We mill foam patterns and moulds on our customers' own premises, and we've always built our own machines for it. The next one should be a six-axis milling robot arm on a short floor rail, with a turntable in front of it. We'd build about 50 a year. It works indoors in foam dust, from our usual control cabinet on 400 V three-phase.

Crews will hang other tools on it, so rate the arm for 240 kg, with the centre of the load 240 mm ahead of the tool flange and 270 mm off its axis. The flange has to be ISO 9409-1-160-6-M10. The everyday tool is our standard water-cooled spindle: 125 mm round, 6 kW, 18,000 rpm. I need at least 2.4 m from the arm's upright axis to the middle of its wrist, and the arm must be able to face every direction. The rail has to fit in 3.5 m of floor, give at least 1.1 m of travel and move at 1.2 m/s or more. Our blocks are up to 600 mm tall, and we face their tops as well as their sides. The turntable's top should be at least 1.1 m across and no more than 750 mm off the floor, so that one person can load it. Keep the whole thing, without the cabinet, under 4 tonnes.

We work far from home. After a motor swap, one fitter has to zero that axis again without measuring gear. If the base, shoulder or elbow joint runs into its end at full speed, I want to replace a cheap part, not a big one. Aim for 90,000 euros a cell in parts and outside work, cabinet excluded. Our workshop does machining and fabrication. Fifty a year won't pay for dies, and our boring head doesn't open to the largest seats that an arm of this size will want.

---

**What 240 kg asks of each joint**

The load weighs 240 × 9.81 = 2,354 N. With the flange 230 mm from the wrist centre, it sits 470 ahead of that centre and 270 aside, or 542 mm away. I number the joints A1 to A6 from the base.

- A6 holds 2,354 × 0.27 = 636 N m. Its drive is rated at 900.
- A5 and A4 each hold 2,354 × 0.542 = 1,276 N m. The head's own weight adds some 50. They are rated at 1,550 and 1,700.
- A3 has a lever of 1.64 m with the load straight ahead, so 3.9 kN m. The wrist's own 100 kg or so adds about 1.0. The drive gives 5.5.
- A2 sees 6.8 kN m from the load alone, and an estimated 11.1 with the arm's own weight.

All joints use bought cycloidal reducers with their own main bearings. A1 to A3, and the rail with its bevel gearbox, share one 36 N m servomotor. The wrist and the table share a 12 N m one. Two motor types keep spares and cost down.

**Taking weight off the shoulder**

The large motor through 230:1 gives A2 36 × 230 × 0.85 = 7.0 kN m, far short of 11.1. A stronger drive would need a third motor type and a reducer beyond the 7.9 kN m of this one. A counterweight that gives 5.4 kN m on a 0.6 m tail weighs 5,400 / (9.81 × 0.6) = 917 kg, which takes the cell past 4 tonnes.

So a drum with three nested coil springs pulls on a crank pin 177 mm from A2. Together the springs have 76 N/mm. With the link upright they are squeezed by 211 mm and pull 16 kN. With it level they are squeezed by 430 mm and pull 33 kN on a lever of 165 mm, which is 5.4 kN m. The worst that remains anywhere in the range is an estimated 6.8 kN m. Springs also need no gas charge in the field.

**Fitting the travel into the floor**

The carriage with its drive shelf is 1,405 long, and two buffers take 310. End bows 3,000 apart inside leave 1,285 of travel, and the rail is 3,150 overall.

Profile rails with recirculating balls would need good covers against foam dust. I use two C45 flat bars, 90 × 30, with eight 110 mm track rollers and four side rollers. Eccentric studs take out the play. The bars lie on strips that are milled after the bed is welded from 150 × 200 × 12 tube.

A 20-tooth, module 4 pinion behind a 9:1 gearbox runs at 3,000 / 9 × π × 80 = 84 m/min, or 1.4 m/s. It pushes with 6.8 kN, which would move even the whole cell and its load at 1.6 m/s² or more.

A rolled drum riser lifts the arm's foot to 1,000 and the shoulder to 1,750. When the cutter faces a 600 mm block from above, the wrist centre stands at 676 + 600 + 372 = 1,648. The wrist therefore works at about the shoulder's height.

**Motors behind the elbow**

Three wrist motors weigh 33 kg. At the wrist centre they would add 360 N m to A3, so they stand behind the elbow and drive three concentric tubes. A4 and A6 go through toothed belts, A5 directly. The A3 input shaft has to cross these tubes. That is why A3 lies 55 above A4: half of the 45 shaft and half of the 60 tube leave 2.5 mm.

In the fork, mitre gears and two belts lead A5 and A6 round to the bend axis. Turning A4 moves both, and the control makes up for it.

**Castings, plate and tube at fifty a year**

Dies are out, so the large hollow pieces are sand castings, which need only patterns and cores, or printed moulds. Base and column are ductile iron, for stiffness where weight costs no shoulder torque. Link, forearm, fork and swing housing are A356-T6. An iron link with the same walls would be well over 100 kg heavier and add more than 0.5 kN m to A2, which has 0.2 to spare.

Raised pads and bosses keep machining to small faces. The largest reducer seats, up to 460 mm, are beyond the boring head, so they are milled, gauged and finished to size. Bed, carriage, riser and table are sawn, cut or rolled steel, welded. The bed's guideway seats and the table's reducer seat are milled afterwards. Shafts, pins and cartridges are turned.

**Ends of travel and zeroing**

A1 turns ±185°, more than a full turn, so a fixed block cannot stop it. A lug on the column tips a rocker on the base until its foot meets a buffer. On A1 to A3 each buffer stands on a soft steel sleeve that folds in a crash. The A1 sleeve takes about 180 kN over 28 mm, or 5 kJ. A new sleeve then goes in. The elbow's sleeve folds by 16 mm and its buffer by 10, which at a radius of 201 lets the elbow turn 7.4° past its stop. Folded that far, the wrist must still clear the link, so the stop on that side comes 8° before the end of the hollow in the link's edge.

Each of the eight axes has a gauge cartridge whose pin drops into a notch in the next link. That is meant to be all a fitter needs to find zero.

**Cables and water past eight axes**

An energy chain follows the carriage. At A1 the arm's cables roll in a U of 145 mm radius between a trough in the base and a channel under the column. They then climb along the link's outside, but run inside it between two windows.

The spindle's cable and water tubes share a conduit. A holder beside the flange parts its slack: 1,860 mm for A4 and A5, and 1,320 mm for A6. The holder hangs on a band that clears the flange by 2 mm, so the flange turns inside it.

**Spindle and turntable**

A saddle of 125 bore with two screwed bands holds the spindle square to the flange's axis, 500 mm from the wrist centre. The table repeats the A3 reducer size under a 1,240 mm steel disc.

**Building and servicing**

The bed is levelled and anchored first, and the carriage rolls on from its end. The column, A1 reducer and base are joined on the bench and lifted on to the riser. Link, balancer, forearm and wrist follow. The balancer is closed under a press, and a jack screw in its cap takes the spring force off the pins for fitting. Two pockets on the column take a truck's forks.

**Check against the brief**

- 240 kg: holding torque met at A3 and A6 by calculation. A4 has 1,700 × 5.7 / 7 = 1,384 N m without end against 1,326, too close to call until the head is weighed. At A5 it is met only with pauses, as the limit that spares the cables leaves 1,550 × 5.7 / 7 = 1,262 N m without end, against 1,326. A2 needs pauses too, with 7.0 × 17 / 20 = 5.95 kN m without end. It is to be tested, as an estimated 6.8 of its 7.0 kN m leaves almost no margin. So are stiffness and the tilting load on the reducers' bearings, which must first be worked out against the makers' ratings.
- Reach: met, 2.70 m. Facing every direction: met, 370°.
- Rail: met, 3.15 m long, or 3.18 m with the energy chain's bend at its furthest, 1.285 m of travel, 1.39 m/s.
- Turntable: met, 1.24 m across, with the work plate's top at 676 mm. Block height: met, but the lowest 70 mm or so of the sides need the spindle tilted, or its 160 mm clamp would touch the disc.
- Mass: to be tested. The first estimate was 3,387 kg, but the pieces as drawn add up to about 3.9 tonnes, which leaves almost no margin. Cables and oil must be counted in, and the bed or riser lightened if the sum passes 4.
- Flange, spindle and 400 V supply: met, with six M10 on 160 mm, 6 kW at 18,000 rpm in a 125 mm body, and 400 V motors.
- Foam dust: to be tested, as the guideways and the rack lie open. The carriage needs wipers, which aren't in the model yet.
- Zeroing: not shown. A 4 mm pin in a 6 mm notch can sit 1 mm off, which at A1's gauge, 177 mm out, puts the wrist 15 mm off. The notches need a closer fit.
- Crash parts: missed at the elbow as drawn, and to be tested on A1 and A2. The elbow's sleeve takes 1.3 kJ, but the load brings 0.7 and the drive's 12 kN m peak adds 12 × 16 / 201 = 1.0. That sleeve must take more, or the drive cut out at first touch, and the other two be summed likewise. A5 has plain buffers; A4 and A6 are limited only by the control, and the table turns without end.
- Cost: not costed. Quotes have to be set against the 90,000 euros before release. Two motor types, steel springs, flat guideways and sand castings serve it.

Weak spots remain. The A1 cable loop and the short loops at the elbow need a life test. The spindle conduit is a wear part if the wrist is often wound to its ends, and the spindle cable is bent tighter than usual in the box glands. A safe bend is missed there, as they turn it on a radius of 32 mm. Before release, the least bend that the cable's maker allows has to be found, and the conduit's way and slack worked out for glands that have it, which will stand out further. The model still has the tighter ones. The arm's cable bundle would run too warm if all motors drew full standstill current without end. By the usual tables, 6 mm² cores in a conduit at 40 °C bear 30 A and 1 mm² cores 10, but with six loaded cables in one bundle only 57% of that. This makes 17.1 and 5.7 A, against 20 and 7 at standstill. So the control must take each arm motor's r.m.s. current over the last two minutes, and halt the arm on its brakes at 17 A for a large motor or 5.7 for a small one. The wiring notes don't ask for this yet. That costs pauses under full load: in its worst pose A2 draws 20 × 6.8 / 7.0 = 19.4 A, and the arm must rest for about a quarter of the time. A5 draws up to 7 × 1,326 / 1,550 = 6.0 A, which asks for a rest of about a tenth. Whether the crews can work with such rests is still to be asked; if not, the bundle needs thicker cores. A full turn of A6 at the work needs the carriage backed off by 300 mm. The first link casting is X-rayed at its hub before it is machined.

design.py (build123d, millimetres) builds the pieces and their assembly, and ends with product, the parts list, where each made piece names the folder of its shop programs. Its other words: bodies: what moves as one, the first standing still; joins: how the copies of a body hold; joints: a tree, each at 0 in the pose drawn; stops: copies that meet at the end of a range; loops: pins that close a linkage; couples: gears, screws, belts and cables; followers: pushed along until they touch; springs: their two ends; order: each copy with the way it comes from, and how far; show: about six seconds of the product at work; stands: false if it is held, hung or bolted down; mounted: what a wall, door or bench holds; pushed: stays until it is moved on; yearly: how many are made in a year; spec: the ratings, loads, sizes and flows of such a product; drives: what moves each axis; tools: tool points with their payload; harnesses: wires and cables with their ends, holds and runs, cut to length. Part 1 of 7:

FILE: design.py
"""Eight-axis milling cell: a 240 kg six-axis arm on a riser and floor rail, with spindle and turntable."""

import math
from bisect import bisect
from collections import namedtuple
from functools import cache
from itertools import accumulate

from build123d import *


# ---------------------------------------------------------------- axes

BASE_HEIGHT = 1000
SHOULDER_OUT, SHOULDER_UP = 350, 750
LINK_LENGTH = 1250
FOREARM_DROP, FOREARM_LENGTH = 55, 1100
FLANGE_OUT, SPINDLE_OUT = 230, 500
TABLE_CENTRE = (25, -1940)
A1, A2, A3, A4, A5, A6 = -15, -37.5, 78, 180, 49.5, -105
A1_RANGE, A2_RANGE, A3_RANGE, A5_RANGE, ROLL_RANGE = (-185, 185), (-146, 0), (-119, 147), (-125, 125), (-350, 350)
# At zero the belt cover lies on the motor side, and the spindle is so clocked on the flange that its conduit winds about as far one way as the other
FORK_CLOCK, SPINDLE_CLOCK = 180, 180

PLAY = 0.04  # off the diameter of a pilot or a sliding shaft
TIGHT = 0.03  # on the diameter of a press fit
SNUG = 0.02  # off a bearing's housing (N7) and a keyseat (P9); on the bore of a hub that is pushed on by hand
EASE = 0.15  # on the diameter of a milled seat that centres no gear
CENTRED = 0.03  # off the pilot of a motor or reducer, whose seat is H7: the two stand 0.03 off each other at most
FINE = 1.5  # pitch of oil plugs, glands and cam followers
COARSE = {3: 0.5, 4: 0.7, 5: 0.8, 6: 1, 8: 1.25, 10: 1.5, 12: 1.75, 16: 2, 20: 2.5, 24: 3}
CORE = {3: 2.5, 4: 3.3, 5: 4.2, 6: 5, 8: 6.8, 10: 8.5, 12: 10.2, 16: 14, 20: 17.5, 24: 21}
CLEAR = {3: 3.4, 4: 4.5, 5: 5.5, 6: 6.6, 8: 9, 10: 11, 12: 13.5, 16: 17.5, 20: 22, 24: 25}
DRILL_POINT, LEAD_IN = 118, 0.8
TOOLING_HOLE = 8  # large pieces are screwed to the machine's table through these

# ---------------------------------------------------------------- places and features

FACING = {"+Z": Rot(0, 0, 0), "-Z": Rot(180, 0, 0), "+X": Rot(0, 90, 0), "-X": Rot(0, -90, 0), "+Y": Rot(-90, 0, 0), "-Y": Rot(90, 0, 0)}
ON_FOOT = (Align.CENTER, Align.CENTER, Align.MIN)
HANGING = (Align.CENTER, Align.CENTER, Align.MAX)
Holes = namedtuple("Holes", "kind spots d depth pitch", defaults=[0])


def at(way, x=0, y=0, z=0):
    """A place on a face that looks that way."""
    return Pos(x, y, z) * FACING[way]


def polar(r, degrees):
    return r * math.cos(math.radians(degrees)), r * math.sin(math.radians(degrees))


def ring(place, circle, count, start=0):
    return [place * Pos(*polar(circle / 2, start + k * 360 / count)) for k in range(count)]


def radial(r, z, angles, lean=0):
    """Places on a drum about Z, looking outward."""
    return [Rot(0, 0, a) * Pos(r, 0, z) * Rot(0, 90 - lean, 0) for a in angles]


def deeper(spots, by):
    return [spot * Pos(0, 0, -by) for spot in spots]


def within(frames, spots):
    return [frame * spot for frame in (frames if isinstance(frames, list) else [frames]) for spot in spots]


def drilled(spots, d, depth):
    return Holes("drill", spots, d, depth)


def passing(spots, thread, wall):
    """Clearance holes through a wall."""
    return Holes("drill", spots, CLEAR[thread], wall + 1)


def tapped(spots, thread, depth):
    return Holes("tap", spots, thread, depth)


def tapped_through(spots, thread, wall, pitch=0):
    return Holes("tap", spots, thread, wall + 2.5 * COARSE[thread], pitch)


def sunk(spots, d, depth):
    """Counterbores whose floors lie at the spots."""
    return Holes("sink", deeper(spots, -depth), d, depth)


def bored(spot, d, depth):
    """A seat with a lead-in."""
    return Holes("bore", spot if isinstance(spot, list) else [spot], d, depth)


def reamed(spots, d, depth):
    return Holes("ream", spots, d, depth)


def corners(points):
    """An outline in which a point's third number is the chamfer at that corner."""
    out = []
    for before, point, after in zip([points[-1], *points[:-1]], points, [*points[1:], points[0]]):
        if len(point) == 2:
            out.append(point)
            continue
        for other in (before, after):
            share = point[2] / math.dist(point[:2], other[:2])
            out.append((point[0] + (other[0] - point[0]) * share, point[1] + (other[1] - point[1]) * share))
    return out


def outline(points, plane=Plane.XY):
    """A face in which a point's third number is the radius at that corner."""
    face = Face(Wire.make_polygon([p[:2] for p in points]))
    if face.normal_at().Z < 0:
        face = Face(Wire.make_polygon([p[:2] for p in points[::-1]]))
    for x, y, radius in (p for p in points if len(p) == 3):
        face = face.fillet_2d(radius, [face.vertices().sort_by_distance((x, y, 0))[0]])
    return plane * face


def turn(profile, place=Pos(), mode=Mode.ADD):
    """Revolves a half section of (radius, height) points about the place's axis."""
    revolve(place * outline(corners(profile), Plane.XZ), Axis.Z.located(place), mode=mode)


def block(xs, ys, zs, mode=Mode.ADD):
    with Locations((min(xs), min(ys), min(zs))):
        Box(*(abs(b - a) for a, b in (xs, ys, zs)), align=Align.MIN, mode=mode)


def boss(spots, d, height, mode=Mode.ADD):
    with Locations(*(spots if isinstance(spots, list) else [spots])):
        Cylinder(d / 2, height, align=ON_FOOT, mode=mode)


def pilot_hole(holes):
    """Diameter and full depth of the drill that goes before a tap or reamer."""
    if holes.kind == "tap":
        return holes.d - holes.pitch if holes.pitch else CORE[holes.d], holes.depth + 2 * COARSE[holes.d]
    return holes.d - (0.2 if holes.d < 13 else 0.25) * (holes.kind == "ream"), holes.depth


def hole_section(holes):
    r, depth = holes.d / 2, holes.depth
    if holes.kind == "sink":
        return [(0, 0), (r, 0), (r, -depth), (0, -depth)]
    if holes.kind == "bore":
        return [(0, 0), (r + LEAD_IN, 0), (r, -LEAD_IN), (r, -depth), (0, -depth)]
    core, end = pilot_hole(holes)
    step = [(core / 2, -depth), (core / 2, -end)] if end > depth else []
    return [(0, 1), (r, 1), (r, -depth), *step, (0, -end - core / 2 / math.tan(math.radians(DRILL_POINT / 2)))]


def cut(*patterns):
    for holes in patterns:
        tool = Solid.revolve(outline(hole_section(holes), Plane.XZ), 360, Axis.Z)
        add([spot * tool for spot in holes.spots], mode=Mode.SUBTRACT, clean=False)


def turned(profile, *holes):
    with BuildPart() as part:
        turn(profile)
        cut(*holes)
    return part.part


Key = namedtuple("Key", "width height length sunk")  # DIN 6885


def keyseat(key, d, *heights):
    """Closed seats on the +X side of a shaft along Z."""
    for z in heights:
        with BuildSketch(Plane.YZ.offset(d / 2 - key.sunk), mode=Mode.PRIVATE) as seat:
            with Locations((0, z)):
                SlotOverall(key.length, key.width - SNUG, rotation=90)
        extrude(seat.sketch, key.height, mode=Mode.SUBTRACT)


def keyway_reach(key, d):
    return d / 2 + key.height - key.sunk + 0.3


def keyway(key, d, z0, z1):
    block((0, keyway_reach(key, d)), (-key.width / 2, key.width / 2), (z0, z1), Mode.SUBTRACT)


def fitted_key(key, d, z):
    """The key that a bought shaft comes with."""
    half = key.width / 2 - PLAY / 2
    block((0, d / 2 + key.height - key.sunk), (-half, half), (z - key.length / 2, z + key.length / 2))


def set_screw(r, z):
    """Its place on a hub about Z, opposite the key."""
    return radial(r, z, [180])


def set_screw_hole(hub, bore, z):
    return tapped_through(set_screw(hub / 2, z), 5, (hub - bore) / 2)


def stadium(plane, a, b, radius):
    """A face round the line from a to b."""
    with BuildSketch(plane, mode=Mode.PRIVATE) as sketch:
        SlotCenterPoint(((a[0] + b[0]) / 2, (a[1] + b[1]) / 2), b, 2 * radius)
    return sketch.sketch


def pad(plane, xs, ys, radius):
    return outline([(xs[0], ys[0], radius), (xs[1], ys[0], radius), (xs[1], ys[1], radius), (xs[0], ys[1], radius)], plane)


def shell_sector(inside, thickness, heights, sweep, mode=Mode.ADD):
    """A piece of a drum about Z, centred on +X."""
    side = outline([(inside, heights[0]), (inside + thickness, heights[0]), (inside + thickness, heights[1]), (inside, heights[1])], Plane.XZ)
    revolve(Rot(0, 0, -sweep / 2) * side, Axis.Z, sweep, mode=mode)


def spur_outline(module, teeth, backlash):
    """Involute teeth of 20 degrees, the first on +X."""
    pitch, angle = module * teeth / 2, math.radians(20)
    base, root, tip = pitch * math.cos(angle), pitch - 1.25 * module, pitch + module

    def half(r):
        roll = math.acos(min(base / r, 1))
        return math.degrees((math.pi * module / 2 - backlash) / (2 * pitch) + math.tan(angle) - angle - math.tan(roll) + roll)

    blend = (0.26 + 5.5 / teeth) * module  # what the hob leaves in the root
    foot, heel = root + blend, half(root) + math.degrees(blend / root)
    start = max(base, foot)
    radii = [start + (tip - start) * (k / 5) ** 1.5 for k in range(6)]
    edges = []
    for k in range(teeth):
        middle, step = k * 360 / teeth, 360 / teeth
        for side in (-1, 1):
            edges.append(Edge.make_spline([Vector(*polar(r, middle + side * half(r))) for r in radii]))
            edges.append(Edge.make_bezier(*(polar(r, middle + side * a) for r, a in ((root, heel), (root, half(root)), (foot, half(foot))))))
            if foot < base:
                edges.append(Edge.make_line(polar(foot, middle + side * half(foot)), polar(base, middle + side * half(base))))
        edges.append(Edge.make_three_point_arc(*(polar(tip, middle + a) for a in (-half(tip), 0, half(tip)))))
        edges.append(Edge.make_three_point_arc(*(polar(root, middle + a) for a in (heel, step / 2, step - heel))))
    return Face(Wire.combine(edges)[0])


def folded(path, thickness, radius, plane):
    """The section of a sheet whose outside follows the path, turning left through square bends."""
    ways = [(Vector(*b) - Vector(*a)).normalized() for a, b in zip(path, path[1:])]
    lefts = [Vector(-w.Y, w.X) * thickness for w in ways]
    shifts = [lefts[0], *(a + b for a, b in zip(lefts, lefts[1:])), lefts[-1]]
    inside = [(p[0] + s.X, p[1] + s.Y) for p, s in zip(path, shifts)]
    outer = [path[0], *((*p, radius + thickness) for p in path[1:-1]), path[-1]]
    inner = [inside[0], *((*p, radius) for p in inside[1:-1]), inside[-1]]
    return outline(outer + inner[::-1], plane)


# ---------------------------------------------------------------- sculpted bodies


def rib(x, y0, y1, z0, z1, n, mid, slope, side):
    """The outline across X at x: y0 to y1 wide at height mid, z0 to z1 high. n: 2 an ellipse, 3 full, 6 nearly square; (above, below) if they differ. Both halves lean in from mid by slope, the draft."""
    y, half, edges = (y0 + y1) / 2, (y1 - y0) / 2, []
    for high, power in zip((z1 - mid, z0 - mid), n if isinstance(n, tuple) else (n, n)):
        if abs(high) < 1e-6:
            edges.append(Edge.make_line((x, y1, mid), (x, y0, mid)))
            continue
        lean = min(slope * abs(high), 0.6 * half)
        turns = [k * math.pi / 400 for k in range(401)]
        rise = [abs(math.sin(t)) ** (2 / power) if 0 < k < 400 else 0 for k, t in enumerate(turns)]
        fine = [Vector(x, y + (half - lean * r) * math.copysign(abs(math.cos(t)) ** (2 / power), math.cos(t)), mid + high * r) for t, r in zip(turns, rise)]
        run = [0, *accumulate((b - a).length for a, b in zip(fine, fine[1:]))]
        spots = [(bisect(run, s := run[-1] * k / 12) - 1, s) for k in range(1, 12)]
        points = [fine[0], *(fine[i] + (fine[i + 1] - fine[i]) * ((s - run[i]) / (run[i + 1] - run[i])) for i, s in spots), fine[-1]]
        ways = [Vector(0, -lean, way * high).normalized() * (run[-1] / 12) for way in (1, -1)]
        edges.append(Edge.make_spline(points, ways, parameters=list(range(13)), scale=False))
    return Wire([edges[side < 0], Edge.make_line((x, y0, mid), (x, y1, mid))] if side else edges)


def rounded(s, depth, how):
    """Rows that close the end s over depth: a "dome", a barrel about "y" or "z" (which narrows at its tip, for draft), or "flat" with an edge of that radius."""
    x, y0, y1, z0, z1, n, mid = s
    y, out = (y0 + y1) / 2, []
    for f in (0.12, 0.2, 0.3, 0.4, 0.5, 0.6, 0.7, 0.8, 0.87, 0.93, 0.97, 0.99, 1):
        fy, fz = {"dome": (f, f), "y": (1, f), "z": (f, 1 - (1 - f) ** 4 * 1.3), "flat": (1, 1)}[how]
        edge = abs(depth) * (1 - f) * (how == "flat")
        out.append((x + depth * (1 - math.sqrt(1 - f * f)), y + (y0 - y) * fy + edge, y + (y1 - y) * fy - edge, mid + (z0 - mid) * fz + edge, mid + (z1 - mid) * fz - edge, n, mid))
    return out


def even(rows):
    """Rows at even steps, on curves that pass through the given ones and never overshoot them: a loft through uneven sections bulges."""
    flat = [(*r[:5], *(r[5] if isinstance(r[5], tuple) else (r[5], r[5])), r[6]) for r in rows]
    steps = [math.hypot(b[0] - a[0], max(abs(v - u) for u, v in zip(a[1:5], b[1:5]))) for a, b in zip(flat, flat[1:])]
    rates = [[(v - u) / h for u, v in zip(a, b)] for a, b, h in zip(flat, flat[1:], steps)]
    slopes = [rates[0], *([2 * p * q / (p + q) if p * q > 0 else 0 for p, q in zip(a, b)] for a, b in zip(rates, rates[1:])), rates[-1]]
    out, count = [], min(max(round(sum(steps) / 15), 20), 40)
    for i in range(count):
        s, k = i * sum(steps) / (count - 1), 0
        while k < len(steps) - 1 and s > steps[k]:
            s, k = s - steps[k], k + 1
        t, h = s / steps[k], steps[k]
        r = [(1 + 2 * t) * (1 - t) ** 2 * a + t * (1 - t) ** 2 * h * p + t * t * (3 - 2 * t) * b + t * t * (t - 1) * h * q for a, b, p, q in zip(flat[k], flat[k + 1], slopes[k], slopes[k + 1])]
        out.append((*r[:5], (r[5], r[6]), r[7]))
    return out


def laid(rows, wall, start, end, past):
    rows = [(*r[:5], r[5] if len(r) > 5 else 2.5, r[6] if len(r) > 6 else (r[3] + r[4]) / 2) for r in rows]
    if wall:
        slope = lambda k, i: (rows[min(k + 1, len(rows) - 1)][i] - rows[max(k - 1, 0)][i]) / (rows[min(k + 1, len(rows) - 1)][0] - rows[max(k - 1, 0)][0])
        rows = [(r[0], *(r[i] + wall * math.hypot(1, slope(k, i)) * (1 if i % 2 else -1) for i in range(1, 5)), *r[5:]) for k, r in enumerate(rows)]
    for way, how in ((1, start), (-1, end)):
        first, rest = (rows[0], rows[1:]) if way > 0 else (rows[-1], rows[-2::-1])
        first = (first[0] + way * (wall if how else -past * bool(wall)), *first[1:])
        rows = ((rounded(first, way * max(how[0] - wall, 1), how[1]) if how else [first]) + rest)[::way]
    return even(rows)


def body(rows, wall=0.0, start=None, end=None, side=0, past=1.0, draft=1.5, at=Plane.XY):
    """A smooth solid along X through rows (x, y0, y1, z0, z1, n, mid); n and mid may be left off; mid = z0 (a flat bottom) is for solid bodies with square or dome ends only.
    start, end: (depth, "dome", "y", "z" or "flat") closes that end inside the first or last x, round or with an edge radius, and the next row lies further in than depth; None cuts it square and leaves it open.
    With wall: the room inside, which runs past an open end. side: 1 or -1 gives only what lies above or below mid; a room then reaches 1 past it, so that a half shell is the one less the other. at: where X, Y and Z lie."""
    rows = [(*r[:6], r[6] - side * bool(wall)) for r in laid(rows, wall, start, end, past)]
    near = [(rows[max(k - 1, 0)], rows[min(k + 1, len(rows) - 1)]) for k in range(len(rows))]
    steep = [min(math.hypot(1, max(abs(b[1] - a[1]), abs(b[2] - a[2])) / (b[0] - a[0])), 4) for a, b in near]
    return Solid.make_loft([at * rib(*r, math.tan(math.radians(draft)) * s, side) for r, s in zip(rows, steep)])


# ---------------------------------------------------------------- standard parts

CAP_HEAD = {3: 5.5, 4: 7, 5: 8.5, 6: 10, 8: 13, 10: 16, 12: 18, 16: 24}
CAP_SOCKET = {3: 2.5, 4: 3, 5: 4, 6: 5, 8: 6, 10: 8, 12: 10, 16: 14}
HEXAGON = {5: 8, 6: 10, 8: 13, 12: 18, 16: 24, 20: 30, 24: 36, 36: 55}
BOLT_HEAD = {12: 7.5, 16: 10, 24: 15}
NUT_HEIGHT = {5: 4.7, 6: 5.2, 8: 6.8, 16: 14.8, 20: 18, 24: 21.5, 36: 29}
BUTTON_HEAD = {3: (5.7, 1.65, 2), 4: (7.6, 2.2, 2.5), 5: (9.5, 2.75, 3), 6: (10.5, 3.3, 4)}


def hexagon(across, z):
    return outline([polar(across / math.sqrt(3), 60 * k) for k in range(6)], Plane.XY.offset(z))


@cache
def make_screw(name):
    standard, size = name.split(" M")
    d, length = map(int, size.split("x"))
    with BuildPart() as screw:
        turn([(0, -length), (d / 2, -length, min(0.6, 0.12 * d)), (d / 2, 0), (0, 0)])
        if standard == "ISO4762":
            turn([(0, 0), (CAP_HEAD[d] / 2, 0), (CAP_HEAD[d] / 2, d, d / 10), (0, d)])
            extrude(hexagon(CAP_SOCKET[d], d), -0.55 * d, mode=Mode.SUBTRACT)
        elif standard == "ISO4017":
            extrude(hexagon(HEXAGON[d], 0), BOLT_HEAD[d])
        elif standard == "ISO7380":
            across, high, socket = BUTTON_HEAD[d]
            turn([(0, 0), (across / 2, 0), (across / 2, 0.15 * high), (0.42 * across, 0.55 * high), (0.25 * across, high), (0, high)])
            extrude(hexagon(socket, high), -0.65 * high, mode=Mode.SUBTRACT)
        elif standard == "ISO4026":
            extrude(hexagon(d / 2, 0), -0.4 * d, mode=Mode.SUBTRACT)
    return screw.part


@cache
def make_nut(d, thin=False):
    height = d / 2 if thin else NUT_HEIGHT[d]
    with BuildPart() as nut:
        extrude(hexagon(HEXAGON[d], 0), height)
        boss(Pos(), d, height, Mode.SUBTRACT)
    return nut.part


def make_sleeve(bore, outside, width):
    """A bush, needle cup or washer."""
    edge = min(0.5, width / 5)
    return turned([(bore / 2, 0), (outside / 2, 0, edge), (outside / 2, width, edge), (bore / 2, width)])


def make_inner_ring(bore, outside, width):
    """With the rolling elements, as a band."""
    a, step = bore / 2, (outside - bore) / 6
    return turned([(a, 0, 0.5), (a + step, 0), (a + step, width / 4), (a + 2.3 * step, width / 4), (a + 2.3 * step, 0.75 * width), (a + step, 0.75 * width), (a + step, width), (a, width, 0.5)])


def make_outer_ring(bore, outside, width):
    """With the seals."""
    step, b = (outside - bore) / 6, outside / 2
    lip, race, low, high = bore / 2 + step + PLAY / 2, bore / 2 + 2.3 * step + PLAY / 2, width / 4 - PLAY / 2, 0.75 * width + PLAY / 2
    return turned([(lip, 0.3), (b - step, 0.3), (b - step, 0), (b, 0, 0.5), (b, width, 0.5), (b - step, width), (b - step, width - 0.3), (lip, width - 0.3), (lip, high), (race, high), (race, low), (lip, low)])


def make_lip_seal(bore, outside, width):
    """DIN 3760."""
    a, b = bore / 2, outside / 2
    with BuildPart() as seal:
        turn([(a + 1.5, 0), (b, 0, 0.6), (b, width), (b - 2, width), (b - 2, 2), (a + 3, 2), (a + 3, width - 1), (a, width - 1), (a, width - 2.5)])
    return seal.part


CORD, GROOVE_WIDE, GROOVE_DEEP = 3, 4, 2.35  # O-rings are squeezed by a fifth


@cache
def make_o_ring(bore):
    with BuildPart() as seal:
        Torus((bore + CORD) / 2, CORD / 2)
    return seal.part


def groove(inner, outer, start, width):
    turn([(inner, start), (outer, start), (outer, start + width), (inner, start + width)], mode=Mode.SUBTRACT)


def make_end_cap(d, width):
    with BuildPart() as cap:
        turn([(0, 0), (d / 2, 0, 0.8), (d / 2, -width), (d / 2 - 3, -width), (d / 2 - 3, -3), (0, -3)])
    return cap.part


def make_key(key):
    with BuildPart() as part:
        with BuildSketch(Plane.YZ.offset(-key.sunk)):
            SlotOverall(key.length - PLAY, key.width, rotation=90)
        extrude(amount=key.height)
    return part.part


def make_oil_plug():
    """DIN 908."""
    with BuildPart() as plug:
        turn([(0, -12), (8, -12, 0.6), (8, 0), (10.5, 0), (10.5, 3, 0.5), (0, 3)])
        extrude(hexagon(8, 3), -7, mode=Mode.SUBTRACT)
    return plug.part


def make_taper_plug():
    """DIN 906: seals in its thread."""
    with BuildPart() as plug:
        turn([(0, -10), (8, -10, 0.6), (8, 0, 0.6), (0, 0)])
        extrude(hexagon(8, 0), -5, mode=Mode.SUBTRACT)
    return plug.part


def make_washer(bore, outside, thickness):
    return turned([(bore / 2, 0), (outside / 2, 0), (outside / 2, thickness), (bore / 2, thickness)])


Circlip = namedtuple("Circlip", "groove rim thick")  # DIN 471 and 472
CLIP_PLAY = 0.1


def make_circlip(clip):
    inside, outside = sorted((clip.groove / 2, clip.rim / 2))
    with BuildPart() as part:
        shell_sector(inside, outside - inside, (0, clip.thick), 335)
    return part.part


NIPPLE_THREAD = 5.5


def make_grease_nipple():
    """DIN 71412 A."""
    with BuildPart() as nipple:
        turn([(0, -NIPPLE_THREAD), (3, -NIPPLE_THREAD, 0.5), (3, 4), (2, 5.5), (3.25, 7.5), (2, 10), (0, 10)])
        extrude(hexagon(7, 0), 3)
    return nipple.part


def make_dowel(length):
    return turned([(0, 0), (5, 0, 1), (5, length, 1), (0, length)])


# ---------------------------------------------------------------- end stops and mastering

Buffer = namedtuple("Buffer", "d height thread stud")
STOP_BUFFER = Buffer(50, 10, 8, 10)
# On A1 to A3 the buffer takes a slow bump. It stands on a soft steel sleeve, which bears the drive's peak torque, folds up in a crash at full speed and load, and is then renewed
Sleeve = namedtuple("Sleeve", "wall length")
A1_SLEEVE, A2_SLEEVE, A3_SLEEVE = Sleeve(4, 62), Sleeve(3, 58), Sleeve(2.5, 40)  # 180 kN over 28 mm, 110 over 28, 80 over 16: 5, 3.1 and 1.3 kJ
SLEEVE_BORE, SLEEVE_END = 44, 6
SLEEVE_SEAT = [(CLEAR[8] / 2, 0), ((SLEEVE_BORE + 2 * TIGHT) / 2, 0), ((SLEEVE_BORE + 2 * TIGHT) / 2, SLEEVE_END, 0.5), (CLEAR[8] / 2, SLEEVE_END)]
OVERRUN = 1  # degrees from the end of a range to its buffer
# The pin of a gauge cartridge drops into a notch of the next link at A2 -90
Gauge = namedtuple("Gauge", "spot reach")
SHORT_REACH, MIDDLE_REACH, LONG_REACH, GAUGE_GAP = 32, 65, 100, 1
A2_MASTER, A3_MASTER = -90, 90
GAUGE_HOLDER = (26, 62, 6)
GAUGE_HOLDER_SCREWS = [Pos(0, y) for y in (-24, 24)]
GAUGE_HOLDER_HOLES = [tapped_through([Pos()], 12, GAUGE_HOLDER[2]), passing(GAUGE_HOLDER_SCREWS, 5, GAUGE_HOLDER[2])]
# On A4 and A6 a bracket carries the gauge over the bought reducer, which is not drilled, to a notch in the fork or the tool flange
GAUGE_BAR, GAUGE_FOOT, GAUGE_NOSE, GAUGE_RELIEF = (25, 14), (-70, -40), 12, 4
GAUGE_BRACKET_SCREWS = [Pos(x, 0, -5) for x in (-62, -48)]
GAUGE_BRACKET_HOLES = [tapped_through([Pos()], 12, GAUGE_BAR[1] - GAUGE_RELIEF), sunk(GAUGE_BRACKET_SCREWS, 10, 5), passing(GAUGE_BRACKET_SCREWS, 5, GAUGE_BAR[1] - 5)]


def make_buffer(buffer):
    return turned([(0, -buffer.stud), (buffer.thread / 2, -buffer.stud, 0.6), (buffer.thread / 2, 0), (buffer.d / 2, 0), (buffer.d / 2, buffer.height, 1), (0, buffer.height)])


def buffer_holes(spots):
    return tapped(spots, STOP_BUFFER.thread, STOP_BUFFER.stud + 2)


def sleeve_profile(sleeve):
    bore, roof = SLEEVE_BORE / 2, sleeve.length - SLEEVE_END
    return [(bore, 0, 0.5), (bore + sleeve.wall, 0), (bore + sleeve.wall, sleeve.length, 0.5), (0, sleeve.length), (0, roof), (bore, roof)]


def sleeve_hole(sleeve):
    return tapped_through([Pos(0, 0, sleeve.length)], STOP_BUFFER.thread, SLEEVE_END)


def make_a1_crush_sleeve():
    return turned(sleeve_profile(A1_SLEEVE), sleeve_hole(A1_SLEEVE))


def make_a2_crush_sleeve():
    return turned(sleeve_profile(A2_SLEEVE), sleeve_hole(A2_SLEEVE))


def make_a3_crush_sleeve():
    return turned(sleeve_profile(A3_SLEEVE), sleeve_hole(A3_SLEEVE))


def make_sleeve_seat():
    return turned(SLEEVE_SEAT)


def buffer_beside(angle, side, radius, half, z, sleeve):
    """The seat of the sleeve whose buffer a lug, half wide each way, meets at that angle about Z."""
    return Rot(0, 0, angle) * at("-Y" if side > 0 else "+Y", radius, side * (half + STOP_BUFFER.height + sleeve.length), z)


def gauge_holes(gauge, wall):
    return [tapped([gauge.spot], 12, 13), drilled([gauge.spot], 8.5, wall + 2)]


def holder_holes(gauge, wall):
    seat = gauge.spot * Pos(0, 0, -GAUGE_HOLDER[2])
    return [drilled([seat], 12.5, wall + 1), tapped(within(seat, GAUGE_HOLDER_SCREWS), 5, 8)]


def notch(gauge, frame=Pos()):
    """Frame: where the gauge's link stands when it is mastered."""
    return drilled(deeper([frame * gauge.spot], gauge.reach + GAUGE_GAP), 6, 1)


def make_gauge_cartridge(reach):
    """Its pin is drawn back, as its spring holds it."""
    with BuildPart() as gauge:
        turn([(0, -reach), (2, -reach, 1.5), (2, 3 - reach), (4, 3 - reach, 0.6), (4, -10), (6, -10, 0.6), (6, 0), (10, 0), (10, 12, 1.5), (0, 12)])
        extrude(hexagon(24, 0), 5)
    return gauge.part


def make_gauge_holder():
    with BuildPart() as holder:
        with BuildSketch():
            RectangleRounded(*GAUGE_HOLDER[:2], 6)
        extrude(amount=-GAUGE_HOLDER[2])
        cut(*GAUGE_HOLDER_HOLES)
    return holder.part


def holder_recess(gauge, room):
    x, y = (side / 2 + room for side in GAUGE_HOLDER[:2])
    extrude(gauge.spot * pad(Plane.XY.offset(-GAUGE_HOLDER[2]), (-x, x), (-y, y), 6 + room), 25, mode=Mode.SUBTRACT)


def make_gauge_bracket():
    across, thick = (-GAUGE_BAR[0] / 2, GAUGE_BAR[0] / 2), GAUGE_BAR[1]
    with BuildPart() as bracket:
        block((GAUGE_FOOT[0], GAUGE_NOSE), across, (-thick, 0))
        block((GAUGE_FOOT[1], GAUGE_NOSE), across, (-thick, GAUGE_RELIEF - thick), Mode.SUBTRACT)
        cut(*GAUGE_BRACKET_HOLES)
    return bracket.part


GAUGE_FLAT = [Pos(GAUGE_FOOT[0] - 1, -42, -GAUGE_BAR[1]), Pos(GAUGE_FOOT[1] + 5, 42, -GAUGE_BAR[1])]


def gauge_flat(gauge):
    (x0, y0, z), (x1, y1, _) = (corner.position for corner in GAUGE_FLAT)
    extrude(gauge.spot * outline([(x0, y0), (x1, y0), (x1, y1), (x0, y1)], Plane.XY.offset(z)), GAUGE_BAR[1], mode=Mode.SUBTRACT)


def gauge_bracket_threads(gauge):
    return tapped(within(gauge.spot, deeper(GAUGE_BRACKET_SCREWS, GAUGE_BAR[1] - 5)), 5, 9)


# ---------------------------------------------------------------- what holds the cables

Clip = namedtuple("Clip", "bore height")
TRAY_CLIP, LARGE_CLIP, SMALL_CLIP = Clip(50.5, 32), Clip(47.8, 32), Clip(34.8, 28)
HOSE_HOLDER = Clip(SMALL_CLIP.bore, 35)
GLAND_HOLE = 40.5
GLAND_BEND, GLAND_GRIP = 32, 16
GLAND_MOUTH = Pos(GLAND_BEND + GLAND_GRIP / 2, 0, GLAND_BEND + 4)
STAND_SHEET, STAND_BEND, STAND_WIDTH = 5, 6, 60
STAND_FOOT, STAND_HEIGHT, ELBOW_STAND_HEIGHT = 70, 130, 105
STAND_SCREWS = [at("+Z", -45, y, STAND_SHEET) for y in (-16, 16)]
STAND_LOW, STAND_HIGH = (at("-X", -STAND_SHEET, 0, z) for z in (50, 114))
STAND_OUTER = STAND_HIGH * at("-Z", z=-STAND_SHEET)
CONDUIT_STAND_HOLES, ELBOW_STAND_HOLES = ([passing(STAND_SCREWS, 8, STAND_SHEET), tapped_through([spot], 8, STAND_SHEET)] for spot in (STAND_HIGH, STAND_LOW))


def make_clip(clip):
    """A hinged conduit clip on its stud; the conduit runs along X."""
    with BuildPart() as part:
        turn([(0, -9), (4, -9, 0.6), (4, 0), (10, 0), (10, clip.height), (0, clip.height)])
        block((-8, 8), (-clip.bore / 2 - 11, clip.bore / 2 + 11), (clip.height - 5, clip.height + 5))
        with Locations(at("+X", z=clip.height)):
            Cylinder(clip.bore / 2 + 4, 22)
            Cylinder(clip.bore / 2, 22, mode=Mode.SUBTRACT)
    return part.part


def make_hose_holder():
    """A hinged shell with trumpet mouths on its stud; the conduit runs along X."""
    r, middle = HOSE_HOLDER.bore / 2, at("+X", z=HOSE_HOLDER.height)
    with BuildPart() as holder:
        turn([(0, -11), (5, -11, 0.6), (5, 0), (17, 0), (17, HOSE_HOLDER.height), (0, HOSE_HOLDER.height)])
        turn([(0, -24), (30, -24, 2), (30, -13), (33, -13, 1), (33, 13, 1), (30, 13), (30, 24, 2), (0, 24)], middle)
        extrude(stadium(Plane(middle), (0, -35), (0, 35), 6), 11, both=True)  # hinge and latch
        revolve(middle * outline([(0, -24), (r + 8, -24), (r, -14, 14), (r, 14, 14), (r + 8, 24), (0, 24)], Plane.XZ), Axis.Z.located(middle), mode=Mode.SUBTRACT)
    return holder.part


def clip_stand(height, holes):
    with BuildPart() as stand:
        extrude(folded([(-STAND_FOOT, 0), (0, 0), (0, height)], STAND_SHEET, STAND_BEND, Plane.XZ), STAND_WIDTH / 2, both=True)
        cut(*holes)
    return stand.part


def make_conduit_stand():
    return clip_stand(STAND_HEIGHT, CONDUIT_STAND_HOLES)


def make_elbow_stand():
    return clip_stand(ELBOW_STAND_HEIGHT, ELBOW_STAND_HOLES)


def make_conduit_gland():
    neck, mouth = GLAND_MOUTH.position.Z - GLAND_BEND, GLAND_MOUTH * at("+X", -GLAND_GRIP / 2)
    with BuildPart() as gland:
        turn([(0, -12), (20, -12, 0.8), (20, 0), (0, 0)])
        extrude(hexagon(46, 0), neck)
        boss(Pos(0, 0, -12), SMALL_CLIP.bore, 12 + neck, Mode.SUBTRACT)
        with BuildSketch(Plane.XY.offset(neck)):
            Circle(20)
            Circle(SMALL_CLIP.bore / 2, mode=Mode.SUBTRACT)
        revolve(axis=Axis((GLAND_BEND, 0, neck), (0, 1, 0)), revolution_arc=90)
        turn([(SMALL_CLIP.bore / 2, 0), (22, 0, 1), (22, GLAND_GRIP, 2), (SMALL_CLIP.bore / 2, GLAND_GRIP)], mouth)
    return gland.part


def make_cable_gland(grip):
    with BuildPart() as gland:
        turn([(0, -8.5), (8, -8.5, 0.6), (8, 0), (9, 0), (9, 22, 3), (0, 22)])
        extrude(hexagon(19, 0), 4)
        extrude(hexagon(19, 8), 9)
        boss(Pos(0, 0, -9), grip, 32, Mode.SUBTRACT)
    return gland.part


def make_lock_nut(d):
    with BuildPart() as nut:
        extrude(hexagon(d + 6, 0), 5)
        boss(Pos(), d, 5, Mode.SUBTRACT)
    return nut.part


def make_grommet(hole, bore, wall):
    rim = hole / 2 + 3
    return turned([(bore / 2, 3, 1), (rim, 3, 1.5), (rim, 0), (hole / 2, 0), (hole / 2, -wall), (rim, -wall), (rim, -wall - 3, 1.5), (bore / 2, -wall - 3, 1)])


# ---------------------------------------------------------------- servomotors, with resolver and holding brake

Motor = namedtuple("Motor", "frame length flange pilot circle thread shaft reach key sockets plug")
SOCKET_LENGTH, SIGNAL_PLUG, MOTOR_PILOT, SHAFT_END_THREAD = 34, 23, 4, (12, 28)
MAIN_MOTOR = Motor(192, 195, 15, 180, 215, 12, 32, 78, Key(10, 8, 36, 5), [at("+Y", 116, 30, -105), at("+Y", 121, 4, -148)], 40)
WRIST_MOTOR = Motor(130, 175, 12, 110, 145, 8, 22, 57, Key(6, 6, 32, 3.5), [at("+Z", 85, -22, -140), at("+Z", 85, 22, -140)], 23)


def motor_bolts(motor, place=Pos()):
    """On the face that the motor stands on, looking toward it."""
    return ring(place * FACING["-Z"], motor.circle, 4, 45)


def motor_seat(motor, place):
    return bored(place * FACING["-Z"], motor.pilot, MOTOR_PILOT + 0.5)


def rotor_profile(motor, gap):
    """Shaft, magnet drum, brake disc and resolver rotor."""
    r, end = motor.shaft / 2 + gap / 40, motor.length
    discs = [(0.24, 0.12, 0.6), (0.28, 0.68, 0.73), (0.14, 0.85, 0.93)]
    steps = [p for size, a, b in discs for p in ((r, gap - a * end), (size * motor.frame + gap, gap - a * end), (size * motor.frame + gap, -b * end - gap), (r, -b * end - gap))]
    return [(0, motor.reach), (r, motor.reach, 1), *steps[:-1], (0, steps[-1][1])]


def octagon(across, corner, z):
    h = across / 2
    return outline(corners([(-h, -h, corner), (h, -h, corner), (h, h, corner), (-h, h, corner)]), Plane.XY.offset(z))


def make_motor_stator(motor):
    size, end = motor.frame, motor.length
    with BuildPart() as stator:
        extrude(octagon(size, 0.06 * size, 0), -motor.flange)
        extrude(octagon(size - 6, 0.2 * size, -motor.flange), motor.flange - 0.62 * end)
        extrude(octagon(size, 0.22 * size, -0.62 * end), -0.24 * end)
        loft([octagon(size - 10, 0.24 * size, -0.86 * end), octagon(0.8 * size, 0.2 * size, -end)])
        for offset in (-0.2, -0.1, 0, 0.1, 0.2):
            fin, across, along = (offset * size - 3, offset * size + 3), (-size / 2, size / 2), (-motor.flange, -0.62 * end)
            block(fin, across, along)
            block(across, fin, along)
        turn([(0, -end), (0.13 * size, -end), (0.12 * size, -end - 0.11 * size, 4), (0, -end - 0.11 * size)])
        turn([(0, 0), ((motor.pilot - CENTRED) / 2, 0), ((motor.pilot - CENTRED) / 2, MOTOR_PILOT, 0.5), (0, MOTOR_PILOT)])
        boss(deeper(motor_bolts(motor), -motor.flange), CAP_HEAD[motor.thread] + 10, end, Mode.SUBTRACT)
        boss(motor_bolts(motor), CLEAR[motor.thread], motor.flange, Mode.SUBTRACT)
        for heel, plug in zip(deeper(motor.sockets, SOCKET_LENGTH), (SIGNAL_PLUG, motor.plug)):
            boss(heel, plug + 3, SOCKET_LENGTH)
            x, y, z = heel.position
            block((0.35 * size, x + 14), (y - 14, y + 14), (z - 14, z + 14))
        turn(rotor_profile(motor, 1), mode=Mode.SUBTRACT)
    return stator.part


def make_motor_rotor(motor):
    with BuildPart() as rotor:
        turn(rotor_profile(motor, 0))
        fitted_key(motor.key, motor.shaft, motor.reach - motor.key.length / 2 - 3)
        if motor is MAIN_MOTOR:
            boss(at("-Z", z=motor.reach), *SHAFT_END_THREAD, Mode.SUBTRACT)  # DIN 332-DR M12
    return rotor.part


# ---------------------------------------------------------------- cycloidal reducers, with main bearings and output seal
# The carrier's face is z = 0, and the unit stands on it.

Reducer = namedtuple("Reducer", "carrier body rim start flange height case_bolts carrier_bolts hollow face_ring")
Bolts = namedtuple("Bolts", "thread circle angles")


def evenly(count):
    return [(k + 0.5) * 360 / count for k in range(count)]


A1_REDUCER = Reducer(400, 460, 520, 12, (65, 95), 130, Bolts(12, 490, evenly(24)), Bolts(16, 340, evenly(12)), 138, 220)
A2_REDUCER = Reducer(300, 353, 410, 14, (80, 110), 170, Bolts(12, 384, evenly(30)), Bolts(16, 260, [q + a for q in range(0, 360, 90) for a in (-24, -8, 8, 24)]), 45, 75)
A3_REDUCER = Reducer(240, 284, 330, 12, (50, 80), 135, Bolts(10, 306, evenly(24)), Bolts(16, 190, evenly(12)), 45, 75)
A4_REDUCER = Reducer(166, 188, 236, 8, (8, 31), 85, Bolts(8, 214, evenly(20)), Bolts(10, 146, evenly(12)), 72, None)
A5_REDUCER = Reducer(166, 184, 224, 4, (28, 46), 60, Bolts(8, 204, evenly(20)), Bolts(8, 148, evenly(20)), 32, 90)
A6_REDUCER = Reducer(136, 160, 200, 19, (27, 50), 75, Bolts(8, 180, evenly(20)), Bolts(10, 76, evenly(8)), 42, 48)


def bolt_ring(bolts, place):
    return [place * Pos(*polar(bolts.circle / 2, a)) for a in bolts.angles]


def case_seat(reducer, place):
    """The face that the case's flange lies on."""
    return place * at("-Z", z=reducer.flange[1])


def case_screws(reducer, place):
    return bolt_ring(reducer.case_bolts, place * at("-Z", z=reducer.flange[0]))


def carrier_screws(reducer, place, wall):
    return bolt_ring(reducer.carrier_bolts, place * at("-Z", z=-wall))


def case_holes(reducer, place, depth):
    seat = case_seat(reducer, place)
    return [bored(seat, reducer.body, reducer.height - reducer.flange[1] + 1), tapped(bolt_ring(reducer.case_bolts, seat), reducer.case_bolts.thread, depth)]


def case_ring(reducer):
    """The middle of the O-ring on the case's pilot."""
    return Pos(0, 0, max(reducer.flange[1] + 6, reducer.height - 18))


FACE_RING = Pos(0, 0, GROOVE_DEEP / 2)


def make_reducer_case(reducer, *holes):
    bore, pilot = reducer.carrier / 2 + PLAY / 2, (reducer.body - CENTRED) / 2
    low, high = reducer.flange
    with BuildPart() as case:
        turn([(bore, reducer.start), (pilot, reducer.start), (pilot, reducer.height, 1), (bore, reducer.height)])
        turn([(bore, low), (reducer.rim / 2, low, 1.5), (reducer.rim / 2, high, 1.5), (bore, high)])
        boss(Pos(0, 0, low + 5 - PLAY), reducer.carrier + 9, high - low - 10 + 2 * PLAY, Mode.SUBTRACT)  # main bearing
        boss(bolt_ring(reducer.case_bolts, Pos(0, 0, low)), CLEAR[reducer.case_bolts.thread], high - low, Mode.SUBTRACT)
        if reducer.face_ring:
            groove(reducer.body / 2 - GROOVE_DEEP, reducer.body / 2, case_ring(reducer).position.Z - GROOVE_WIDE / 2, GROOVE_WIDE)
        cut(*holes)
    return case.part


def make_reducer_carrier(reducer, *holes, through=False):
    bore, rim, thread = reducer.hollow / 2 + PLAY / 2, (reducer.carrier - CENTRED) / 2, reducer.carrier_bolts.thread
    low, high = reducer.flange
    with BuildPart() as carrier:
        turn([(bore, 0), (rim, 0, 0.8), (rim, reducer.height), (bore, reducer.height)])
        turn([(bore, low + 5), (rim + 4, low + 5), (rim + 4, high - 5), (bore, high - 5)])  # main bearing
        boss(Pos(0, 0, reducer.height / 2 - PLAY), reducer.hollow + 9, 8 + 2 * PLAY, Mode.SUBTRACT)  # room of the sun gear
        boss(bolt_ring(reducer.carrier_bolts, Pos()), CLEAR[thread] if through else thread, reducer.height if through else 2.25 * thread, Mode.SUBTRACT)
        if reducer.face_ring:
            groove(reducer.face_ring / 2, reducer.face_ring / 2 + GROOVE_WIDE, 0, GROOVE_DEEP)
        cut(*holes)
    return carrier.part


def input_shaft(reducer, z0, z1):
    turn([(0, z0), (reducer.hollow / 2, z0, 1), (reducer.hollow / 2, z1, 1), (0, z1)])
    boss(Pos(0, 0, reducer.height / 2), reducer.hollow + 8, 8)  # sun gear


def make_reducer_input(reducer, motor, motor_face):
    """The input gear, bored for a motor whose flange stands at that height."""
    way = 1 if motor_face < 0 else -1
    mouth, floor = motor_face + way * (MOTOR_PILOT + 2), motor_face + way * (motor.reach + 2)
    with BuildPart() as gear:
        input_shaft(reducer, *sorted((mouth, reducer.height / 2 + way * 40)))
        boss(Pos(0, 0, min(mouth, floor)), motor.shaft, abs(floor - mouth), Mode.SUBTRACT)
        keyway(motor.key, motor.shaft, mouth, floor)
    return gear.part


A2_DRAW_BOLT, A3_DRAW_BOLT, DRAW_GRIP = 90, 150, 22  # lengths, and how far they go into the motor's shaft


def draw_bolt_seat(length):
    return Pos(0, 0, MAIN_MOTOR.reach + length - DRAW_GRIP)

def make_input_gear(bolt):
    """It comes loose with its reducer, is drawn on to the end of the motor's shaft, and goes in with the motor."""
    r, mouth, end = A2_REDUCER.hollow / 2, MOTOR_PILOT + 2, draw_bolt_seat(bolt).position.Z
    with BuildPart() as gear:
        turn([(MAIN_MOTOR.shaft / 2, mouth, 0.5), (r, mouth, 1), (r, end, 2), (CLEAR[12] / 2, end), (CLEAR[12] / 2, MAIN_MOTOR.reach), (MAIN_MOTOR.shaft / 2, MAIN_MOTOR.reach)])
        keyway(MAIN_MOTOR.key, MAIN_MOTOR.shaft, mouth, MAIN_MOTOR.reach)
    return gear.part


# ---------------------------------------------------------------- rail bed

BED_LENGTH, BED_TOP = 2820, 290
BEAM_WIDTH, BEAM_HEIGHT, BEAM_WALL, BEAM_CORNER, BEAM_Y = 150, 200, 12, 24, 325  # EN 10210
STRIP_THICK, STRIP_LAND = 20, 5  # a flat bar on each beam, milled after welding; what stays of its top is the shoulder for guideway and rack
BEAM_TOP, LAND_TOP = BED_TOP - STRIP_THICK, BED_TOP + STRIP_LAND
BED_BOTTOM, BED_END = BEAM_TOP - BEAM_HEIGHT, BED_LENGTH / 2
BEAM_INSIDE, BEAM_OUTSIDE = BEAM_Y - BEAM_WIDTH / 2, BEAM_Y + BEAM_WIDTH / 2
CAP_SHEET, CAP_INSET = 5, 5
CROSS_WIDTH, CROSS_HEIGHT, CROSS_WALL, CROSS_CORNER, CROSS_TOP = 60, 120, 8, 10, 205
CROSS_AT = [k * 688 for k in range(-2, 3)]
DRIP_SHEET = 2
WAY_WIDTH, WAY_THICK, WAY_EDGE = 90, 30, 440
WAY_RUN_OUT = 85  # past the bed's idle end, so that the side rollers are guided over 130 of the buffer's squeeze
RACK_MODULE, RACK_SIZE, RACK_TEETH, RACK_BACKLASH = 4, 40, 130, 0.04  # the backlash comes off the pinion alone
RACK_PITCH = math.pi * RACK_MODULE
RACK_LINE = -BEAM_INSIDE - RACK_MODULE
DRIVE_X, RAIL_PINION_TEETH = 775, 20
RACK_START = DRIVE_X - 84.5 * RACK_PITCH
FEET_AT = (-1270, -800, 245, 1270)
LUG_LENGTH, LUG_REACH, LUG_THICK = 150, (330, 490), 25
FLOOR_PLATE_WIDTH, FLOOR_PLATE_REACH, FLOOR_PLATE_THICK = 200, (185, 760), 20
ANCHORS = [(50, 218), (65, 715)]  # half spread and reach of each pair; the inner pair lies between the beams, under the drip sheet
JACK_Y, JACK_SPREAD, JACK_LENGTH = 455, 42, 110
JACK_WASHER, BED_WASHER = (21, 37, 3), (13, 24, 2.5)
BOW_START, BOW_INSIDE, BOW_END, BOW_LEG, BOW_THICK = 1130, 1500, 1575, (295, 345), 50
BOW_TOP, BOW_POCKET_DEPTH = LAND_TOP + BOW_THICK, 16
BUFFER_D, BUFFER_LENGTH, BUFFER_Z = 125, 155, LAND_TOP + BOW_THICK / 2
TRAY_Y, TRAY_FLOOR, TRAY_TOP, TRAY_SHEET, TRAY_BEND = (560, 800), 167, 400, 3, 4
TRAY_LENGTH, TRAY_LIP = BED_END - 1, 22
TRAY_SECTION = [(TRAY_Y[0] + TRAY_LIP, TRAY_TOP), (TRAY_Y[0], TRAY_TOP), (TRAY_Y[0], TRAY_FLOOR), (TRAY_Y[1], TRAY_FLOOR), (TRAY_Y[1], TRAY_FLOOR + 120)]
TRAY_ARM_SIZE, TRAY_ARM_WALL = 60, 6
CHAIN_Y, CHAIN_WIDTH, CHAIN_HEIGHT, CHAIN_RADIUS, CHAIN_PITCH, CHAIN_LINKS = 680, 130, 80, 175, 91, 17
CHAIN_FIXED, CHAIN_MOVING, CHAIN_END_LENGTH = -490, -290, 80
CHAIN_LOW = TRAY_FLOOR + TRAY_SHEET + CHAIN_HEIGHT / 2
CHAIN_HIGH = CHAIN_LOW + 2 * CHAIN_RADIUS
BOTH_SIDES = [Rot(0, 0, 0), Rot(0, 0, 180)]

WAY_BOLTS = [at("+Z", k * 130, -376, BED_TOP + WAY_THICK) for k in range(-10, 11)]
WAY_PLACES = [Pos(), at("-Z", z=2 * BED_TOP + WAY_THICK)]  # the rear one is turned over
RACK_SCREWS = [at("+Z", x, -276, BED_TOP + 28) for x in range(-220, 1320, 190)]
RACK_DOWELS, RACK_DOWEL = [at("+Z", x, -276, BED_TOP + RACK_SIZE) for x in (-125, 1205)], 50
BOW_BOLTS = [at("+Z", x, y, BOW_TOP) for x in (1180, 1320) for y in (-320, 320)]
TRAY_PLACES = [Pos(side * BED_END / 2, 0, 0) for side in (-1, 1)]
TRAY_ARMS = [Pos(x, 0, 0) for x in (-330, 330)]
TRAY_SCREWS = [at("+Z", 0, y, TRAY_FLOOR + TRAY_SHEET) for y in (TRAY_Y[0] + 32, TRAY_Y[1] - 32)]
TRAY_CLIPS = [Pos(x, CHAIN_Y, TRAY_FLOOR + TRAY_SHEET) for x in (-660, -130, 400)]
CHAIN_ENDS = [Pos(CHAIN_FIXED, CHAIN_Y, CHAIN_LOW), Pos(CHAIN_MOVING, CHAIN_Y, CHAIN_HIGH)]
CHAIN_SCREWS = [at("+Z", 20, y, 12 - CHAIN_HEIGHT / 2) for y in (-78, 78)]
CHAIN_FOOT = 88
CROSS_PLACES = [Pos(x, 0, 0) for x in CROSS_AT]
DRIP_SCREWS = [at("+Z", 0, y, CROSS_TOP + DRIP_SHEET) for y in (-170, 170)]
FOOT_PLACES = [Pos(x, 0, 0) * side for x in FEET_AT for side in BOTH_SIDES]
JACKS = [at("+Z", x, -JACK_Y, BED_BOTTOM) for x in (-JACK_SPREAD, JACK_SPREAD)]
BED_EARTH = at("+Y", BED_END - 60, BEAM_OUTSIDE, BED_BOTTOM + 40)
BUFFER_SPOT = at("-X", BOW_INSIDE, 0, BUFFER_Z)


def bed_screws(rear):
    """The places on a strip's top that screws go into, with their threads."""
    bows = [spot for spot in within(BOTH_SIDES, deeper(BOW_BOLTS, BOW_THICK)) if (spot.position.Y > 0) == rear]
    return [(within(BOTH_SIDES[rear], deeper(WAY_BOLTS, WAY_THICK)), 12), (bows, 12), *([] if rear else [(deeper(RACK_SCREWS, 28), 10)])]


def beam_holes(rear):
    """The taps run on from the strip through the beam's wall."""
    holes = [tapped_through(deeper(spots, spots[0].position.Z - BEAM_TOP), thread, BEAM_WALL) for spots, thread in bed_screws(rear)]
    return holes + [tapped_through([BED_EARTH], 8, BEAM_WALL)] * rear


def strip_holes(rear):
    holes = [tapped_through(spots, thread, spots[0].position.Z - BEAM_TOP) for spots, thread in bed_screws(rear)]
    return holes + [reamed(deeper(RACK_DOWELS, RACK_SIZE), 10, 15)] * (not rear)


def strip_seats(rear):
    """From shoulder to edge: the guideway's seat, and in front the rack's."""
    shoulder = WAY_EDGE - WAY_WIDTH
    return [(shoulder, BEAM_OUTSIDE)] if rear else [(-shoulder, -BEAM_OUTSIDE), (-BEAM_INSIDE - RACK_SIZE, -BEAM_INSIDE)]


def seat_strip(rear):
    side = 1 if rear else -1
    with BuildPart() as strip:
        block((-BED_END, BED_END), (side * BEAM_INSIDE, side * BEAM_OUTSIDE), (BEAM_TOP, LAND_TOP))
        for seat in strip_seats(rear):
            block((-BED_END, BED_END), seat, (BED_TOP, LAND_TOP), Mode.SUBTRACT)
        cut(*strip_holes(rear))
    return strip.part


def make_front_strip():
    return seat_strip(rear=False)


def make_rear_strip():
    return seat_strip(rear=True)


def beam(rear):
    with BuildPart() as tube:
        with BuildSketch(Plane.YZ):
            with Locations((BEAM_Y if rear else -BEAM_Y, BEAM_TOP - BEAM_HEIGHT / 2)):
                RectangleRounded(BEAM_WIDTH, BEAM_HEIGHT, BEAM_CORNER)
                RectangleRounded(BEAM_WIDTH - 2 * BEAM_WALL, BEAM_HEIGHT - 2 * BEAM_WALL, BEAM_CORNER - BEAM_WALL, mode=Mode.SUBTRACT)
        extrude(amount=BED_END, both=True)
        cut(*beam_holes(rear))
    return tube.part


def make_front_beam():
    return beam(rear=False)


def make_rear_beam():
    return beam(rear=True)


def make_beam_cap():
    with BuildPart() as cap:
        with BuildSketch():
            RectangleRounded(BEAM_HEIGHT - 2 * CAP_INSET, BEAM_WIDTH - 2 * CAP_INSET, BEAM_CORNER - CAP_INSET)
            Circle(3, mode=Mode.SUBTRACT)  # vent for welding
        extrude(amount=CAP_SHEET)
    return cap.part


CROSS_HOLES = [tapped_through(deeper(DRIP_SCREWS, DRIP_SHEET), 6, CROSS_WALL)]


def make_cross_member():
    with BuildPart() as tube:
        with BuildSketch(Plane.XZ):
            with Locations((0, CROSS_TOP - CROSS_HEIGHT / 2)):
                RectangleRounded(CROSS_WIDTH, CROSS_HEIGHT, CROSS_CORNER)
                RectangleRounded(CROSS_WIDTH - 2 * CROSS_WALL, CROSS_HEIGHT - 2 * CROSS_WALL, CROSS_CORNER - CROSS_WALL, mode=Mode.SUBTRACT)
        extrude(amount=BEAM_INSIDE, both=True)
        cut(*CROSS_HOLES)
    return tube.part


def make_drip_sheet():
    with BuildPart() as sheet:
        with BuildSketch(Plane.XY.offset(CROSS_TOP)):
            RectangleRounded(BED_LENGTH - 10, 2 * BEAM_INSIDE - 24, 5)
        extrude(amount=DRIP_SHEET)
        cut(passing(within(CROSS_PLACES, DRIP_SCREWS), 6, DRIP_SHEET))
    return sheet.part


LUG_HOLES = [passing(JACKS, 20, LUG_THICK)]


def make_foot_lug():
    with BuildPart() as lug:
        block((-LUG_LENGTH / 2, LUG_LENGTH / 2), [-y for y in LUG_REACH], (BED_BOTTOM - LUG_THICK, BED_BOTTOM))
        cut(*LUG_HOLES)
    return lug.part


FLOOR_PLATE_HOLES = [
    tapped_through(deeper(JACKS, BED_BOTTOM - FLOOR_PLATE_THICK), 20, FLOOR_PLATE_THICK),
    passing([at("+Z", side * x, -y, FLOOR_PLATE_THICK) for side in (-1, 1) for x, y in ANCHORS], 20, FLOOR_PLATE_THICK),  # for the floor anchors, which the site supplies
]


def make_floor_plate():
    with BuildPart() as plate:
        block((-FLOOR_PLATE_WIDTH / 2, FLOOR_PLATE_WIDTH / 2), [-y for y in FLOOR_PLATE_REACH], (0, FLOOR_PLATE_THICK))
        cut(*FLOOR_PLATE_HOLES)
    return plate.part


WAY_HOLES = [passing(WAY_BOLTS, 12, WAY_THICK)]


def make_guideway():
    with BuildPart() as way:
        block((-BED_END - WAY_RUN_OUT, BED_END), (-WAY_EDGE, WAY_WIDTH - WAY_EDGE), (BED_TOP, BED_TOP + WAY_THICK))
        cut(*WAY_HOLES)
    return way.part


RACK_HOLES = [sunk(RACK_SCREWS, 18, RACK_SIZE - 28), passing(RACK_SCREWS, 10, 28), reamed(RACK_DOWELS, 10, RACK_SIZE + 2)]


def make_rack():
    """Hardened; the flanks are finished to size on the hob, where a rack maker grinds them."""
    half, slope = RACK_PITCH / 4, math.tan(math.radians(20))
    gap = [(side * (half + rise * slope), RACK_LINE + rise) for side, rise in ((-1, -1.25 * RACK_MODULE), (1, -1.25 * RACK_MODULE), (1, RACK_MODULE), (-1, RACK_MODULE))]
    with BuildPart() as rack:
        block((RACK_START, RACK_START + RACK_TEETH * RACK_PITCH), (-BEAM_INSIDE - RACK_SIZE, -BEAM_INSIDE), (BED_TOP, BED_TOP + RACK_SIZE))
        with BuildSketch(Plane.XY.offset(BED_TOP)):
            with Locations([(RACK_START + (k + 0.5) * RACK_PITCH, 0) for k in range(RACK_TEETH)]):
                Polygon(*gap, align=None)
        extrude(amount=RACK_SIZE, mode=Mode.SUBTRACT)
        cut(*RACK_HOLES)
    return rack.part


BOW_HOLES = [passing(BOW_BOLTS, 12, BOW_THICK), tapped([BUFFER_SPOT], 16, 32)]
BOW_POCKETS = [pad(Plane.XY.offset(BOW_TOP), (BOW_INSIDE + 18, BOW_END - 22), ys, 10) for ys in ((-165, -25), (25, 165))]


def make_end_bow():
    inner, outer = BOW_LEG
    outside = [(BOW_START, -inner), (BOW_START, -outer), (1470, -outer, 120), (BOW_END, -210, 120)]
    inside = [(BOW_INSIDE, -190, 70), (1435, -inner, 70)]
    mirrored = lambda points: [(p[0], -p[1], *p[2:]) for p in points[::-1]]
    with BuildPart() as bow:
        extrude(outline(outside + mirrored(outside) + mirrored(inside) + inside, Plane.XY.offset(LAND_TOP)), BOW_THICK)
        extrude(BOW_POCKETS, -BOW_POCKET_DEPTH, mode=Mode.SUBTRACT)
        cut(*BOW_HOLES)
    return bow.part


def make_rail_buffer():
    r = BUFFER_D / 2
    ribs = [p for z in range(20, BUFFER_LENGTH - 15, 18) for p in ((r, z), (r - 5, z + 4), (r, z + 8))]
    with BuildPart() as buffer:
        turn([(0, -26), (8, -26, 1), (8, 0), (r, 0), *ribs, (r, BUFFER_LENGTH, 8), (0, BUFFER_LENGTH)])
    return buffer.part


def box_tube(plane, width, height, wall, length):
    """EN 10219."""
    with BuildSketch(plane, mode=Mode.PRIVATE) as section:
        RectangleRounded(width, height, 2 * wall)
        RectangleRounded(width - 2 * wall, height - 2 * wall, wall, mode=Mode.SUBTRACT)
    extrude(section.sketch, length)


TRAY_ARM_HOLES = [tapped_through(deeper(TRAY_SCREWS, TRAY_SHEET), 6, TRAY_ARM_WALL)]


def make_tray_arm():
    with BuildPart() as arm:
        box_tube(Plane(at("+Y", 0, BEAM_OUTSIDE, TRAY_FLOOR - TRAY_ARM_SIZE / 2)), TRAY_ARM_SIZE, TRAY_ARM_SIZE, TRAY_ARM_WALL, TRAY_Y[1] - BEAM_OUTSIDE)
        cut(*TRAY_ARM_HOLES)
    return arm.part


def make_tube_plug():
    with BuildPart() as plug:
        with BuildSketch():
            RectangleRounded(TRAY_ARM_SIZE, TRAY_ARM_SIZE, 2 * TRAY_ARM_WALL)
        extrude(amount=4)
        box_tube(Plane.XY, TRAY_ARM_SIZE - 2 * TRAY_ARM_WALL + 2 * PLAY, TRAY_ARM_SIZE - 2 * TRAY_ARM_WALL + 2 * PLAY, TRAY_ARM_WALL / 2, -15)
    return plug.part


TRAY_HOLES = [
    passing(within(TRAY_ARMS, TRAY_SCREWS), 6, TRAY_SHEET), tapped_through(TRAY_CLIPS, 8, TRAY_SHEET),
    tapped_through(within(TRAY_PLACES[0].inverse() * CHAIN_ENDS[0], deeper(CHAIN_SCREWS, 12)), 6, TRAY_SHEET),
]


def make_chain_tray():
    with BuildPart() as tray:
        extrude(folded(TRAY_SECTION, TRAY_SHEET, TRAY_BEND, Plane.YZ), TRAY_LENGTH / 2, both=True)
        cut(*TRAY_HOLES)
    return tray.part


def chain_pivot(k):
    """x and z of a pivot, counted from the fixed end."""
    arc, run = math.pi * CHAIN_RADIUS, k * CHAIN_PITCH
    lower = (CHAIN_LINKS * CHAIN_PITCH - arc + CHAIN_FIXED - CHAIN_MOVING) / 2
    bend = CHAIN_FIXED - CHAIN_END_LENGTH - lower
    x, z = polar(CHAIN_RADIUS, -90 - 180 * min(max(run - lower, 0), arc) / arc)
    return bend + x + max(lower - run, run - lower - arc, 0), CHAIN_LOW + CHAIN_RADIUS + z


def make_energy_chain():
    half, high = CHAIN_WIDTH / 2, CHAIN_HEIGHT / 2
    pivots = [Vector(*chain_pivot(k)) for k in range(CHAIN_LINKS + 1)]
    links = [Pos((a + b) / 2) * Rot(0, 0, math.degrees(math.atan2((b - a).Y, (b - a).X))) for a, b in zip(pivots, pivots[1:])]
    middle = Plane.XZ.offset(-CHAIN_Y)
    with BuildPart() as chain:
        with BuildSketch(middle.offset(half - 11)):
            with Locations(*pivots):
                Circle(high)
        extrude(amount=8)
        with BuildSketch(middle.offset(half - 8)):
            with Locations(*links):
                RectangleRounded(CHAIN_PITCH - 24, CHAIN_HEIGHT - 2, 4)
        extrude(amount=8)
        with BuildSketch(middle.offset(half)):
            with Locations(*links):
                SlotOverall(58, 22)
        extrude(amount=2)
        mirror(about=middle)
        with BuildSketch(middle):
            with Locations(*links), GridLocations(0, CHAIN_HEIGHT - 9, 1, 2):
                Rectangle(24, 5)
        extrude(amount=half - 6, both=True)
    return chain.part
